# Three-phase bridge rectifier module, 100 A

## Who needs it
Builders of battery chargers, welders, small drives and wind generators turn a three-phase supply into DC. They want one sealed block with six diodes inside, five wire terminals outside, and nothing to service.

## Electrical targets
- Supply 400 V, 50 Hz; output 100 A DC, continuous
- Blocking voltage class 1,600 V
- Fault of 1,000 A for 10 ms, until the customer's fuse clears
- Junctions at most 125 °C with the mounting face held at 55 °C
- Terminals to body: 2,500 V AC for one minute; at least 4 mm through air and 5 mm over surfaces

## Must fit
- Body 100 × 60 mm; terminal tips 55 mm above the sink and 25 mm above the body, all ±0.5 mm
- Two M5 socket screws with serrated washers, 54 mm apart on the long centreline, tightened to 5 N·m; they also earth the body
- Three AC terminals at 16 mm pitch along one long side, two DC terminals 32 mm apart along the other; 46 mm over the two rows
- Each terminal takes a soldered wire or an M4 screw with a palm up to 10 mm wide

## Use
- Closed cabinet with a fan, on the customer's flat sink with thermal paste
- Stored from −40 to 125 °C
- Wire pull of 40 N straight along any terminal; the installer supports the cables sideways
- Mass at most 265 g

## Business
- 50,000 a year
- Parts and labour at most €9
- We assemble power modules. The line has time for one cycle above 200 °C per module, and parts are loaded by hand from one side.

The designer's answer:

## What 100 A means for each diode

The mean output is 1.35 × 400 = 540 V. Each diode conducts for a third of the time, so it carries 33 A mean and 58 A rms. An AC terminal carries 82 A rms and a DC terminal 100 A. At about 1.2 V forward drop a diode loses 40 W, and the module 240 W.

From a 55 °C face to a 125 °C junction there are 70 K, so each chip may have 70 / 40 = 1.75 K/W below it. The other hard demands are the 2,500 V barrier in that same heat path, and a single hot cycle.

## Choices that shape the module

| Question | Option | Result |
|---|---|---|
| How the chips stand | Minus group upside down on a common plate | No conductors cross, but heat leaves through the smaller anode and its 1.5 mm molybdenum: about 0.2 K/W more, and two orientations to load |
| | **All six cathode down** | One chip, one orientation; the minus conductor must arch over a phase |
| Barrier to earth | 0.1 mm polymer layer | 25 kV/mm at the test: too little margin |
| | Aluminium nitride, 0.63 mm | About 11 K cooler, which isn't needed, and dearer |
| | **Alumina, 0.63 mm** | 2,500 / 0.63 = 4.0 kV/mm; meets the heat limit at less cost |
| Chip tops | Five 0.4 mm aluminium wires each | 0.63 mm² in all; 1,000 A for 10 ms heats them by roughly 290 K |
| | **Solid 8 × 1 mm copper strap** | Under 1 K in the same fault |
| Body | Extruded bar, pocket milled | Some 87 cm³ to cut away from each of 50,000 |
| | **Die casting** | Pocket, bosses and fins come from the die |

## Lugs that are also the circuit

Printed lands on the ceramic are about 0.02 mm thick. Under a 12 mm foot, 82 A in them would be 340 A/mm². So each terminal is one piece of 1 mm copper from the wire to the chips, and the lands only hold solder.

- **AC lug (3).** Its 12 mm foot carries a minus diode. Its 8 mm strap steps up 3.3 mm onto a plus diode.
- **Plus lug.** Its foot is a plate, 44 × 17.5 mm, under the three plus diodes.
- **Minus lug.** A heel stands on the ceramic. A 16 mm wide arch passes 2.3 mm above one phase strap and comes down to an 11 mm rail on the three minus diodes.

The densest section between the chips and the lugs' shoulders is the rail, at 82 / 11 = 7.5 A/mm². Sloping steps in the straps give with heat. Four half-sheared pegs round each chip locate it with 0.15 mm of play, so no loose chip jig is needed.

Outside, each blade is 8 mm wide with two 4.3 mm holes, for M4 or soldered wire, and a vee in each edge between them. Palms of 10 mm at 16 mm pitch leave 6 mm between phases.

## Getting 40 W out of each chip

Heat passes through the foot, alumina, a copper base plate, adhesive and the housing's floor. Spread over about 9 × 9 mm, the alumina costs 0.63 mm / (24 W/mK × 81 mm²) = 0.32 K/W. The 0.1 mm bond line, at 2 W/mK over a sixth of the plate, costs 0.16 K/W. With the other layers I estimate 0.8 K/W, and up to 1.0 K/W where soldering has bowed the plate.

The base plate is 2 mm thick, three times the ceramic, so that it bends the ceramic little in cooling. It also lifts the ceramic's overhanging edge 1.6 mm off the earthed floor; a 1 mm plate would leave 0.6 mm. A 3 mm plate would weigh 17 g more and take the module past 265 g.

The live feet stay 3.1 mm inside the ceramic's edge. With its thickness that is 3.7 mm of path on the ceramic alone, all under gel.

## Filling a 100 × 60 mm footprint

The bridge and the screws need a pocket about 60 mm long. With end walls of 2.5 mm, that leaves 17.5 mm at each end. Only the side walls run on there, as one fin at each corner; solid ends would add about 158 g. Seven more fins at each end would weigh 38 g in all, and their 14,700 mm² would shed only some 18 W in fan air (40 W/m²K, 30 K). So they are left out, and the customer's sink does the work.

The side walls are 1.3 mm thick just below the rounded rim. That leaves 5.5 mm from blade to wall; a 3 mm wall would leave 3.8 mm and fail the air target.

The screws bear on metal bosses that run from floor to rim, so neither resin nor ceramic is clamped.

## Two fills

Hard epoxy straight onto the chips would strain them. Soft gel therefore covers everything up to 2 mm above the arch. Epoxy, 9 mm deep, goes over it, locks the lugs' shoulders and takes the wires' pull. It sets at 130 °C, above the storage limit, so the gel shrinks away from it in cooling and keeps room to swell.

## Pieces, materials, processes

| Piece | Material | Process | What it asks of the shape |
|---|---|---|---|
| Housing | Aluminium A380 | Die cast with two slides; back and seat milled; painted, with back, holes and pocket floor masked | Draft, fins tapered along the slides, 0.5 mm of stock on the back |
| Lugs | Copper ETP, nickel plated | Progressive dies | One thickness, 1 mm bend radius, round corners |
| Base plate | Copper ETP | Blanked, tumbled | Flat; corners the seat's cutter can follow |
| Insulator | Alumina | Tape punched green, fired, lands printed | Even thickness, bare rim |
| Coating | Silicone gel | Poured under vacuum | Open pocket |
| Potting | Filled epoxy | Poured under vacuum | Level top, below the bosses |
| Label | Polyester film | Die cut | Round corners |

Bought: six glass-passivated 7 mm chips, 1,600 V, already soldered between molybdenum plates.

## One hot cycle, loaded from above

1. Into a jig go the base plate, insulator, plus lug, three chips, AC lugs, three chips and minus lug. A comb holds the blades.
2. Solder everything with tin-silver at 250 °C. Wash, and test each diode.
3. Bond the bridge into the milled seat; glass beads set the bond line.
4. Pour and cure the gel, then the epoxy.
5. Test isolation and forward drop; apply the label.

## Check against the brief

- **100 A, junction 125 °C:** to be tested. I estimate 55 + 40 × 1.0 = 95 °C at worst in the chips; the blades are the open point, as below.
- **1,600 V:** met by the chip's class.
- **1,000 A fault:** copper met, about 4 K in the 3.7 mm² beside a hole; the chip to be tested.
- **2,500 V:** 4.0 kV/mm in the alumina; to be tested on every module.
- **Air 4 mm, surface 5 mm:** met, 5.5 mm and 8 mm. The 8 mm counts the resin's climb up wall and blade; a flat surface would still give 5.5 mm. Under the gel the path on the ceramic is only 3.7 mm, which the 2,500 V test has to prove. The buyer has still to say whether the 5 mm applies there; if so, the feet must move further in.
- **Body, terminal and screw positions:** nominal sizes agree: body 100 × 60 mm, tips at 55 and 25 mm, pitches 16 and 32 mm, rows 46 mm, screws 54 mm. The ±0.5 mm isn't shown; for the tips, the tolerances from seat to lug, with the undrawn solder, have to be added up.
- **Flat sink:** the back is milled, but its flatness has yet to be specified.
- **M4, 10 mm palms:** met, with 4.3 mm holes and 16 − 10 = 6 mm between palms. Ordinary M6 power lugs don't fit.
- **5 N·m, and earth through the screws:** to be tested. The washers have to cut the paint on the boss tops. About 5 kN on a boss's 37 mm² top ring is 135 MPa, below the alloy's yield of about 160 MPa. That takes a torque factor (torque / force × diameter) of 0.2; at 0.15 it would be 6.7 kN and 180 MPa, so the screws' finish must be specified, unoiled. The seat leaves the boss no room to grow, so the hole's mouth is kept to 5.5 mm; a 6.4 mm mouth would leave 28.6 mm² at 175 MPa, and the earth joint could work loose.
- **40 N pull:** met in lug and resin, 10 MPa on the resin above an AC lug's shoulders and 11 MPa in the copper beside a hole. The pocket widens upward, so only the resin's bond holds it in; 200 N from all five lugs puts about 0.1 MPa on that bond, which is to be tested.
- **−40 to 125 °C:** to be tested. I estimate up to 250 MPa in the alumina at −40 °C, which is the main risk. Its bending strength is only about 350 MPa, so the peaks at the feet's edges have to be calculated before tooling.
- **265 g:** not shown yet. The drawn volumes, 255 g, with about 3 g of solder and 2 g of paint, make 260 g, to be weighed. Only 5 g is spare, so the tolerances of casting and resin have to be counted. I keep the base plate and the resin's depth, and leave out the fourteen inner fins instead: their 38 g would miss the limit by 33 g. That sends some 18 W more into the customer's sink.
- **One hot cycle:** met; only the soldering, at 250 °C, passes 200 °C, and the epoxy sets at 130 °C.
- **Loading from one side:** met. The label, too, goes on from above: at 36 × 28 mm it fits the flat of the resin between the terminal rows. On the long side it would be the one piece loaded from elsewhere.
- **50,000 a year:** the cast, stamped and punched pieces suit it; hand loading and curing have yet to be timed.
- **€9:** not costed. Alumina, one chip type, the cast body and the single soldering serve it.

Two more trade-offs concern the blades. A sideways force of about 9 N at the outer hole bends one (9 × 25 / 1.33 = 170 MPa), so cables must be supported. Beside a hole a DC blade carries 100 / 3.7 = 27 A/mm²; it is short and cooled at both ends, but its temperature needs testing.

design.py (build123d, millimetres) builds the pieces and their assembly, and ends with product, the parts list, where each made piece names the folder of its shop programs. Its other words: bodies: what moves as one, the first standing still; joins: how the copies of a body hold; order: each copy with the way it comes from, and how far; stands: false if it is held, hung or bolted down; mounted: what a wall, door or bench holds; in_place: wound, tied or threaded where it sits; yearly: how many are made in a year; spec: the ratings, loads, sizes and flows of such a product; tools: tool points with their payload.

FILE: design.py
"""Three-phase bridge rectifier, 100 A, 1600 V, potted in a die-cast housing."""
from math import radians, tan

from build123d import *


# The module's own axes: x along the fins, y from the AC row to the DC row, z from the back to the lugs.
# Housing
LENGTH, WIDTH, HEIGHT = 100, 60, 30
SIDE_DRAFT, CORE_DRAFT = 1, 1.8  # the casting leaves its die
EDGE_R, END_R = 0.8, 1.2
POCKET_L, POCKET_W, POCKET_R = 60, 57.4, 1.3  # leaves 5.5 of air between a blade and the side wall
FLOOR, FLOOR_R = 3, 0.8
SEAT_DEPTH, SEAT_PLAY = 0.5, 0.15  # milled flat into the floor, it locates the base plate
FIN_L = 17.5  # one fin at each corner carries the side walls on to the full length
FIN_ROOT, FIN_TIP, ROOT_R, TIP_R = 2.4, 1.9, 0.8, 0.5  # too thin for draft over their height, they leave on slides
HOLE_D, HOLE_SPAN, HOLE_MOUTH, BOSS_D = 5.2, 54, 5.5, 8.8  # cored tapered, then drilled, for ISO 4762 M5 screws
BACK_STOCK = 0.5  # milled off, so that the back lies flat on a sink

# Blades
LUG_W, LUG_T, LUG_OUT, CORNER_R = 8, 1, 25, 0.8  # a finger can bend a blade: the installer supports the cables
LUG_PITCH, OVER_ROWS = 16, 46
EYE_D, EYE_FROM_TIP, EYE_PITCH = 4.3, 6, 7.4
NOTCH_W, NOTCH_R = 4, 1.5  # a square vee with a round root

# The lugs' buried parts: under 8 A a mm2 from the chips to the shoulders
AC_SHANK, DC_SHANK, SHANK_COVER = 12, 18, 3  # the shoulders lock in the resin
BEND_R, STEP_ANGLE = 1, 60  # a step in each strap gives with heat
AC_PAD, AC_STEP = 15.5, 18  # from the heel
PLATE_W, PLATE_CHAMFER = 17.5, 10  # the plus lug's bus plate keeps away from the bosses
RAIL_W, RAIL_STEP, MINUS_FOOT, MINUS_WAIST = 11, 2, 5, 12
PEGS, PEG_D, PEG_H, PEG_PLAY = 4, 1.2, 0.4, 0.15  # half-sheared, they nest each chip

# Bridge; its solder layers aren't drawn
BOND_LINE = 0.1  # set by glass beads in the adhesive
BASE_L, BASE_W, BASE_T, BASE_R = 41, 46, 2, 6
INSULATOR_L, INSULATOR_W, INSULATOR_T, INSULATOR_R = 51, 53, 0.63, 2  # over 3 beyond the live copper
BOSS_RELIEF_D = 12
CHIP, CHIP_T, CATHODE_T, ANODE, ANODE_T = 7, 0.3, 0.5, 6, 1.5
PLUS_CHIP_Y, MINUS_CHIP_Y = 9.5, -14

# Potting and label
GEL_Z = 15
RESIN_BELOW_RIM, MENISCUS_R, MENISCUS_LIP = 6, 2.5, 0.2  # gives 8 of creepage from a blade to the side wall
LABEL_L, LABEL_W, LABEL_T, LABEL_R = 36, 28, 0.1, 1.5  # fits the resin's flat between the terminal rows

# Places
CAST_H = HEIGHT + BACK_STOCK
SEAT_Z = FLOOR - SEAT_DEPTH
SEAT_L, SEAT_W, SEAT_R = BASE_L + 2 * SEAT_PLAY, BASE_W + 2 * SEAT_PLAY, BASE_R + SEAT_PLAY
BASE_Z = SEAT_Z + BOND_LINE
LAND_Z = BASE_Z + BASE_T + INSULATOR_T
RESIN_Z = HEIGHT - RESIN_BELOW_RIM
TIP_Z = HEIGHT + LUG_OUT
ROOT_X = LENGTH / 2 - FIN_L
ROW_Y = OVER_ROWS / 2
PHASE_X = (-LUG_PITCH, 0, LUG_PITCH)
HOLES = [(-HOLE_SPAN / 2, 0), (HOLE_SPAN / 2, 0)]
END_WALLS = [(-POCKET_L / 2, 0), (POCKET_L / 2, 0)]

BASE, INSULATOR = Pos(0, 0, BASE_Z), Pos(0, 0, BASE_Z + BASE_T)
CHIPS = [Pos(x, y, LAND_Z + LUG_T) for y in (PLUS_CHIP_Y, MINUS_CHIP_Y) for x in PHASE_X]  # all cathode down
AC_LUGS = [Pos(x, -ROW_Y, LAND_Z) for x in PHASE_X]
PLUS_LUG, MINUS_LUG = (Pos(x, ROW_Y, LAND_Z) * Rot(0, 0, 180) for x in (LUG_PITCH, -LUG_PITCH))
LABEL = Pos(0, 0, RESIN_Z)
ON_END = Pos(0, 0, LENGTH / 2) * Rot(0, 90, 0)

# A lug's own axes: its heel is at the origin, under the middle of the blade, and y points to its toe.
# run: the corners (y, z) of the strip's middle; left, right: those (x, y) of its edges; nests: where chips stand.
LUG_H, SHANK_H, MID = TIP_Z - LAND_Z, RESIN_Z - SHANK_COVER - LAND_Z, LUG_T / 2
NOTCH_Z = LUG_H - EYE_FROM_TIP - EYE_PITCH / 2
STEP_H = LUG_T + CATHODE_T + CHIP_T + ANODE_T
STEP_L = STEP_H / tan(radians(STEP_ANGLE))
STRAP_Z, ARCH_Z = MID + STEP_H, MID + 2 * STEP_H
BLADE_X, PAD_X, FAR_X = LUG_W / 2, AC_SHANK / 2, 2 * LUG_PITCH
INNER_X = DC_SHANK - PAD_X
PEG_R = (CHIP + PEG_D) / 2 + PEG_PLAY
AC_TOE = ROW_Y + PLUS_CHIP_Y + CHIP / 2
PLATE_Y, RAIL_Y = ROW_Y - PLUS_CHIP_Y - PAD_X, ROW_Y - MINUS_CHIP_Y - RAIL_W / 2
PLUS_TOE, MINUS_TOE = PLATE_Y + PLATE_W, RAIL_Y + RAIL_W
AC_EDGE = [(PAD_X, 0), (PAD_X, AC_PAD), (BLADE_X, AC_PAD), (BLADE_X, AC_TOE)]
AC_FORM = dict(
    run=[(MID, MID), (AC_STEP, MID), (AC_STEP + STEP_L, STRAP_Z), (AC_TOE, STRAP_Z)],
    left=[(-x, y) for x, y in AC_EDGE], right=AC_EDGE, nests=[(0, ROW_Y + MINUS_CHIP_Y)])
PLUS_FORM = dict(
    run=[(MID, MID), (PLUS_TOE, MID)],
    left=[(-PAD_X, 0), (-PAD_X, PLUS_TOE - PLATE_CHAMFER), (PLATE_CHAMFER - PAD_X, PLUS_TOE)],
    right=[(INNER_X, 0), (INNER_X, PLATE_Y), (FAR_X + PAD_X, PLATE_Y), (FAR_X + PAD_X, PLUS_TOE - PLATE_CHAMFER),
           (FAR_X + PAD_X - PLATE_CHAMFER, PLUS_TOE)],
    nests=[(LUG_PITCH - x, ROW_Y - PLUS_CHIP_Y) for x in PHASE_X])
MINUS_FORM = dict(
    run=[(MID, MID), (MINUS_FOOT, MID), (MINUS_FOOT, ARCH_Z), (RAIL_Y - RAIL_STEP - STEP_L, ARCH_Z),
         (RAIL_Y - RAIL_STEP, STRAP_Z), (MINUS_TOE, STRAP_Z)],
    left=[(-INNER_X, 0), (-INNER_X, RAIL_Y), (-FAR_X - BLADE_X, RAIL_Y), (-FAR_X - BLADE_X, MINUS_TOE)],
    right=[(PAD_X, 0), (PAD_X, MINUS_WAIST), (BLADE_X, MINUS_WAIST), (BLADE_X, MINUS_TOE)], nests=[])


def pocket():
    """The room for the bridge; a boss bulges into it from each end wall."""
    with BuildPart() as room:
        with BuildSketch(Plane.XY.offset(HEIGHT)):
            Rectangle(POCKET_L, POCKET_W)
            with Locations(*END_WALLS):
                SlotCenterToCenter(POCKET_L - HOLE_SPAN, BOSS_D, mode=Mode.SUBTRACT)
        extrude(amount=FLOOR - HEIGHT)
        draft(room.faces() - room.faces().filter_by(Plane.XY), Plane.XY.offset(HEIGHT), -CORE_DRAFT)
        end_walls = room.faces().group_by(Axis.X)
        fillet((end_walls[0] + end_walls[-1]).edges().group_by(Axis.Z, tol_digits=2)[1], POCKET_R)
        fillet(room.faces().sort_by(Axis.Z)[0].edges(), FLOOR_R)
    return room.part


def casting():
    """The housing as it leaves the die."""
    half_back = WIDTH / 2 - CAST_H * tan(radians(SIDE_DRAFT))
    half_root, half_mouth = WIDTH / 2 - FIN_ROOT, WIDTH / 2 - FIN_TIP
    with BuildPart() as body:
        with BuildSketch(Plane.YZ):
            Polygon((-half_back, -BACK_STOCK), (half_back, -BACK_STOCK),
                    (WIDTH / 2, HEIGHT), (-WIDTH / 2, HEIGHT), align=None)
        extrude(amount=LENGTH / 2, both=True)
        sides = body.faces().group_by(Axis.Y)
        fillet((sides[0] + sides[-1]).edges().filter_by_position(Axis.Z, 0, TIP_Z), EDGE_R)
        with BuildSketch(Plane.XY.offset(HEIGHT)) as gap:
            Polygon((ROOT_X, -half_root), (LENGTH / 2, -half_mouth),
                    (LENGTH / 2, half_mouth), (ROOT_X, half_root), align=None)
            fillet(gap.vertices().group_by(Axis.X)[0], ROOT_R)
            mirror(about=Plane.YZ)
        extrude(amount=CAST_H, dir=(0, 0, -1), mode=Mode.SUBTRACT)
        tips = body.edges().filter_by(Axis.Z).group_by(Axis.X)
        fillet(tips[0] + tips[-1], TIP_R)
        with BuildSketch(Plane.XZ):
            with Locations((0, HEIGHT - CAST_H / 2)):
                RectangleRounded(LENGTH, CAST_H, END_R)
        extrude(amount=WIDTH, both=True, mode=Mode.INTERSECT)
        add(pocket(), mode=Mode.SUBTRACT)
        with BuildSketch(Plane.XY.offset(HEIGHT).reverse()):
            with Locations(*HOLES):
                Circle(HOLE_MOUTH / 2)
        extrude(amount=CAST_H, taper=CORE_DRAFT, mode=Mode.SUBTRACT)
    return body.part


def make_housing():
    with BuildPart() as housing:
        add(casting())
        split(bisect_by=Plane.XY)
        with Locations(*HOLES):
            Hole(HOLE_D / 2)
        with BuildSketch(Plane.XY.offset(FLOOR)):
            RectangleRounded(SEAT_L, SEAT_W, SEAT_R)
        extrude(amount=-SEAT_DEPTH, mode=Mode.SUBTRACT)
    return housing.part


def make_insulator():
    """Carries the bridge; it is metallised only under the lugs' feet and over the base plate."""
    with BuildPart() as insulator:
        with BuildSketch():
            RectangleRounded(INSULATOR_L, INSULATOR_W, INSULATOR_R)
            with Locations(*END_WALLS):
                SlotCenterToCenter(POCKET_L - HOLE_SPAN, BOSS_RELIEF_D, mode=Mode.SUBTRACT)
        extrude(amount=INSULATOR_T)
    return insulator.part


def make_base_plate():
    """Spreads the heat; it is thick, so that it bends the ceramic little as both cool from soldering."""
    with BuildPart() as plate:
        with BuildSketch():
            RectangleRounded(BASE_L, BASE_W, BASE_R)
        extrude(amount=BASE_T)
    return plate.part


def make_diode_chip():
    """Sold soldered between molybdenum plates; the anode's, on top, stays inside the passivating groove."""
    with BuildPart() as chip:
        with BuildSketch():
            Rectangle(CHIP, CHIP)
        extrude(amount=CATHODE_T + CHIP_T)
        with BuildSketch(Plane.XY.offset(CATHODE_T + CHIP_T)):
            Rectangle(ANODE, ANODE)
        extrude(amount=ANODE_T)
    return chip.part


def upright_edge(shank_x, blade_x):
    """The corners (x, z) of a lug's edge, from its shoulder to its tip."""
    return [(shank_x, SHANK_H), (blade_x, SHANK_H), (blade_x, LUG_H)]


def notch(side):
    """The corners (x, z) of the vee in a blade's edge, between its eyes."""
    apex = BLADE_X - NOTCH_W / 2
    return [(side * (apex + abs(rise)), NOTCH_Z + side * rise) for rise in (0, -NOTCH_W, NOTCH_W)]


def lug(run, left, right, nests):
    """The bent strip, cut to its plan; the shank and blade that stand on it; and the pegs, each over its pit."""
    (left_x, _), (right_x, _) = left[0], right[0]
    with BuildPart() as strip:
        with BuildSketch(Plane.YZ):
            with BuildLine():
                FilletPolyline((MID, ARCH_Z), *run, radius=BEND_R + MID)
            trace(line_width=LUG_T)
        extrude(amount=POCKET_L, both=True)
        with BuildSketch() as plan:
            Polygon(*right, *left[::-1], align=None)
            fillet(plan.vertices().sort_by(Axis.Y)[2:], CORNER_R)
        extrude(amount=LUG_H, mode=Mode.INTERSECT)
        with BuildSketch(Plane.XZ) as upright:
            Polygon((left_x, ARCH_Z), (right_x, ARCH_Z), *upright_edge(right_x, BLADE_X),
                    *upright_edge(left_x, -BLADE_X)[::-1], align=None)
            fillet(upright.vertices().sort_by(Axis.Y)[2:], CORNER_R)
            for vee in (notch(-1), notch(1)):
                Polygon(*vee, align=None, mode=Mode.SUBTRACT)
                fillet(upright.vertices().sort_by_distance(vee[0])[0], NOTCH_R)
            with Locations((0, NOTCH_Z)), GridLocations(0, EYE_PITCH, 1, 2):
                Circle(EYE_D / 2, mode=Mode.SUBTRACT)
        extrude(amount=-LUG_T)
        for nest in nests:
            for z, mode in ((LUG_T, Mode.ADD), (0, Mode.SUBTRACT)):
                with Locations((*nest, z + PEG_H / 2)), PolarLocations(PEG_R, PEGS):
                    Cylinder(PEG_D / 2, PEG_H, mode=mode)
    return strip.part


def make_ac_lug():
    """Its foot lies on the ceramic and carries a minus diode; its strap steps up onto a plus diode."""
    return lug(**AC_FORM)


def make_plus_lug():
    """Its foot is the bus plate under the three plus diodes."""
    return lug(**PLUS_FORM)


def make_minus_lug():
    """Its heel stands on the ceramic; it arches over a phase strap to its rail on the three minus diodes."""
    return lug(**MINUS_FORM)


def placed_lugs():
    ac_lug = make_ac_lug()
    return [*(at * ac_lug for at in AC_LUGS), PLUS_LUG * make_plus_lug(), MINUS_LUG * make_minus_lug()]


def fill(bottom, top):
    """The pocket between two levels, less the lugs."""
    with BuildPart() as layer:
        add(pocket())
        split(bisect_by=Plane.XY.offset(top), keep=Keep.BOTTOM)
        split(bisect_by=Plane.XY.offset(bottom))
        add(placed_lugs(), mode=Mode.SUBTRACT)
    return layer.part


def make_chip_coating():
    """One fill of soft gel keeps damp and the hard resin off the chips, the straps and the ceramic's edge."""
    chip = make_diode_chip()
    buried = [BASE * make_base_plate(), INSULATOR * make_insulator(), *(at * chip for at in CHIPS)]
    with BuildPart() as gel:
        add(fill(FLOOR, GEL_Z))
        add(buried, mode=Mode.SUBTRACT)
    return gel.solids().sort_by(SortBy.VOLUME)[-1]  # solder fills the pits under the pegs


def make_potting():
    """Hard epoxy over the gel takes the pull of the wires; it climbs the walls and each blade."""
    inset = RESIN_BELOW_RIM * tan(radians(CORE_DRAFT)) + MENISCUS_LIP
    with BuildPart() as air:
        with BuildSketch(Plane.XY.offset(RESIN_Z)) as level:
            Rectangle(POCKET_L - 2 * inset, POCKET_W - 2 * inset)
            with Locations(*HOLES):
                Circle(BOSS_D / 2 + inset, mode=Mode.SUBTRACT)
            corners = level.vertices().group_by(Axis.X)
            fillet(corners[0] + corners[-1], POCKET_R + MENISCUS_R)
            with Locations(*(at * Pos(0, MID, -LAND_Z) for at in (*AC_LUGS, PLUS_LUG, MINUS_LUG))):
                RectangleRounded(LUG_W + 2 * MENISCUS_LIP, LUG_T + 2 * MENISCUS_LIP, MENISCUS_LIP, mode=Mode.SUBTRACT)
        extrude(amount=RESIN_BELOW_RIM)
        fillet(air.faces().sort_by(Axis.Z)[0].edges(), MENISCUS_R)
    with BuildPart() as resin:
        add(fill(GEL_Z, RESIN_Z + MENISCUS_R))
        add(air.part, mode=Mode.SUBTRACT)
    return resin.part


def make_label():
    with BuildPart() as label:
        with BuildSketch():
            RectangleRounded(LABEL_L, LABEL_W, LABEL_R)
        extrude(amount=LABEL_T)
    return label.part


if __name__ == "__main__":
    chip, ac_lug = make_diode_chip(), make_ac_lug()
    assembly = Compound(children=[
        ON_END * make_housing(),  # Housing-1
        ON_END * BASE * make_base_plate(),  # Base plate-1
        ON_END * INSULATOR * make_insulator(),  # Insulator-1
        *[ON_END * at * chip for at in CHIPS],  # Diode chip
        *[ON_END * at * ac_lug for at in AC_LUGS],  # AC lug
        ON_END * PLUS_LUG * make_plus_lug(),  # Plus lug-1
        ON_END * MINUS_LUG * make_minus_lug(),  # Minus lug-1
        ON_END * make_chip_coating(),  # Chip coating-1
        ON_END * make_potting(),  # Potting-1
        ON_END * LABEL * make_label(),  # Label-1
    ])


def copies(name, first, last):
    return [f"{name}-{n}" for n in range(first, last + 1)]


def lay(names):
    return {"put": names, "from": [1, 0, 0], "travel": TIP_Z}


plus_chips, minus_chips, ac_lugs = copies("Diode chip", 1, 3), copies("Diode chip", 4, 6), copies("AC lug", 1, 3)
terminals = ac_lugs + ["Plus lug-1", "Minus lug-1"]
# The three legs of the bridge, each from minus through its phase to plus
legs = [["Minus lug-1", *phase, "Plus lug-1"] for phase in zip(minus_chips, ac_lugs, plus_chips)]

product = {
    "name": "Three-phase bridge rectifier module 100 A 1600 V",
    "yearly": 50000,
    "pieces": {
        # The back, the fixing holes and the pocket's floor are masked and stay bare
        "Housing": {"folder": "housing", "material": "aluminium A380", "finish": "#2b2b2d paint"},
        "Base plate": {"folder": "base_plate", "material": "copper ETP", "finish": "copper"},
        "Insulator": {"folder": "insulator", "material": "ceramic Al2O3", "finish": "white ceramic"},
        "Diode chip": {"bought": "glass-passivated rectifier diode chip 7 x 7 between molybdenum plates, "
                                 "1600 V 50 A, 40 W loss",
                       "material": "crystal silicon", "finish": "dark grey", "grams": 0.8},
        "Chip coating": {"folder": "chip_coating", "material": "silicone gel", "finish": "white rubber"},
        "AC lug": {"folder": "ac_lug", "material": "copper ETP", "finish": "nickel"},
        "Plus lug": {"folder": "plus_lug", "material": "copper ETP", "finish": "nickel"},
        "Minus lug": {"folder": "minus_lug", "material": "copper ETP", "finish": "nickel"},
        # A black, mineral-filled potting grade
        "Potting": {"folder": "potting", "material": "cast epoxy", "finish": "#0c0c0d plastic"},
        "Label": {"folder": "label", "material": "polyester film", "finish": "white plastic"},
    },
    "bodies": {"module": ["Housing-1"]},
    # The installer's two screws hold it on a sink; their serrated washers cut through the paint and earth it
    "stands": False, "mounted": ["Housing-1"],
    "joins": [
        # Tin-silver solder, in one heat at 250 C, which leaves the lugs half hard and the chips' own solder solid
        *[[a, b, "solder"] for leg in legs for a, b in zip(leg, leg[1:])],
        *[[name, "Insulator-1", "solder"] for name in terminals + ["Base plate-1"]],
        ["Base plate-1", "Housing-1", "glue"],  # elastic thermal adhesive, 2 W/mK
        # Gel and resin stick as they cure
        *[["Chip coating-1", name, "glue"] for name in ["Housing-1", "Insulator-1"] + plus_chips + minus_chips],
        *[["Potting-1", name, "glue"] for name in ["Housing-1"] + terminals],
        ["Label-1", "Potting-1", "glue"],  # self-adhesive
    ],
    # Built on its back. The soldering jig holds base plate and ceramic by their edges and the blades in a comb,
    # which lifts straight off; each lug stands on its own foot and each chip between its pegs.
    "order": [
        {"group": "bridge", "steps": [
            {"put": ["Base plate-1"]}, lay(["Insulator-1"]), lay(["Plus lug-1"]), lay(plus_chips),
            lay(ac_lugs), lay(minus_chips), lay(["Minus lug-1"])]},
        {"put": ["Housing-1"]}, lay(["@bridge"]),
        {"put": ["Chip coating-1"], "in_place": "poured"},
        {"put": ["Potting-1"], "in_place": "poured"},
        lay(["Label-1"]),
    ],
    "spec": {
        "size": [TIP_Z, WIDTH, LENGTH], "grams": 255,
        # volts: the supply; ka: a surge of 10 ms; amps: with the back held at 55 C by the installer's sink and fan
        "volts": 400, "amps": 100, "hz": 50, "ka": 1, "watts_lost": 240, "cooling": "AF", "ip": 0,
        "celsius": [-40, 125],  # in storage
        # At full load the wire is soldered to the blade, or bolted in a sleeved terminal with a palm of 10 at most
        "mates": [["Housing-1", f"holes {HOLE_SPAN}"], *[[name, "lug M4"] for name in terminals]],
        "swap": {"pull": [1, 0, 0], "grip": "Housing-1", "release": "screws", "live": False, "tools": True},
        "loads": [{"on": name, "newtons": 40, "way": [1, 0, 0]} for name in terminals],  # a wire's pull
    },
}
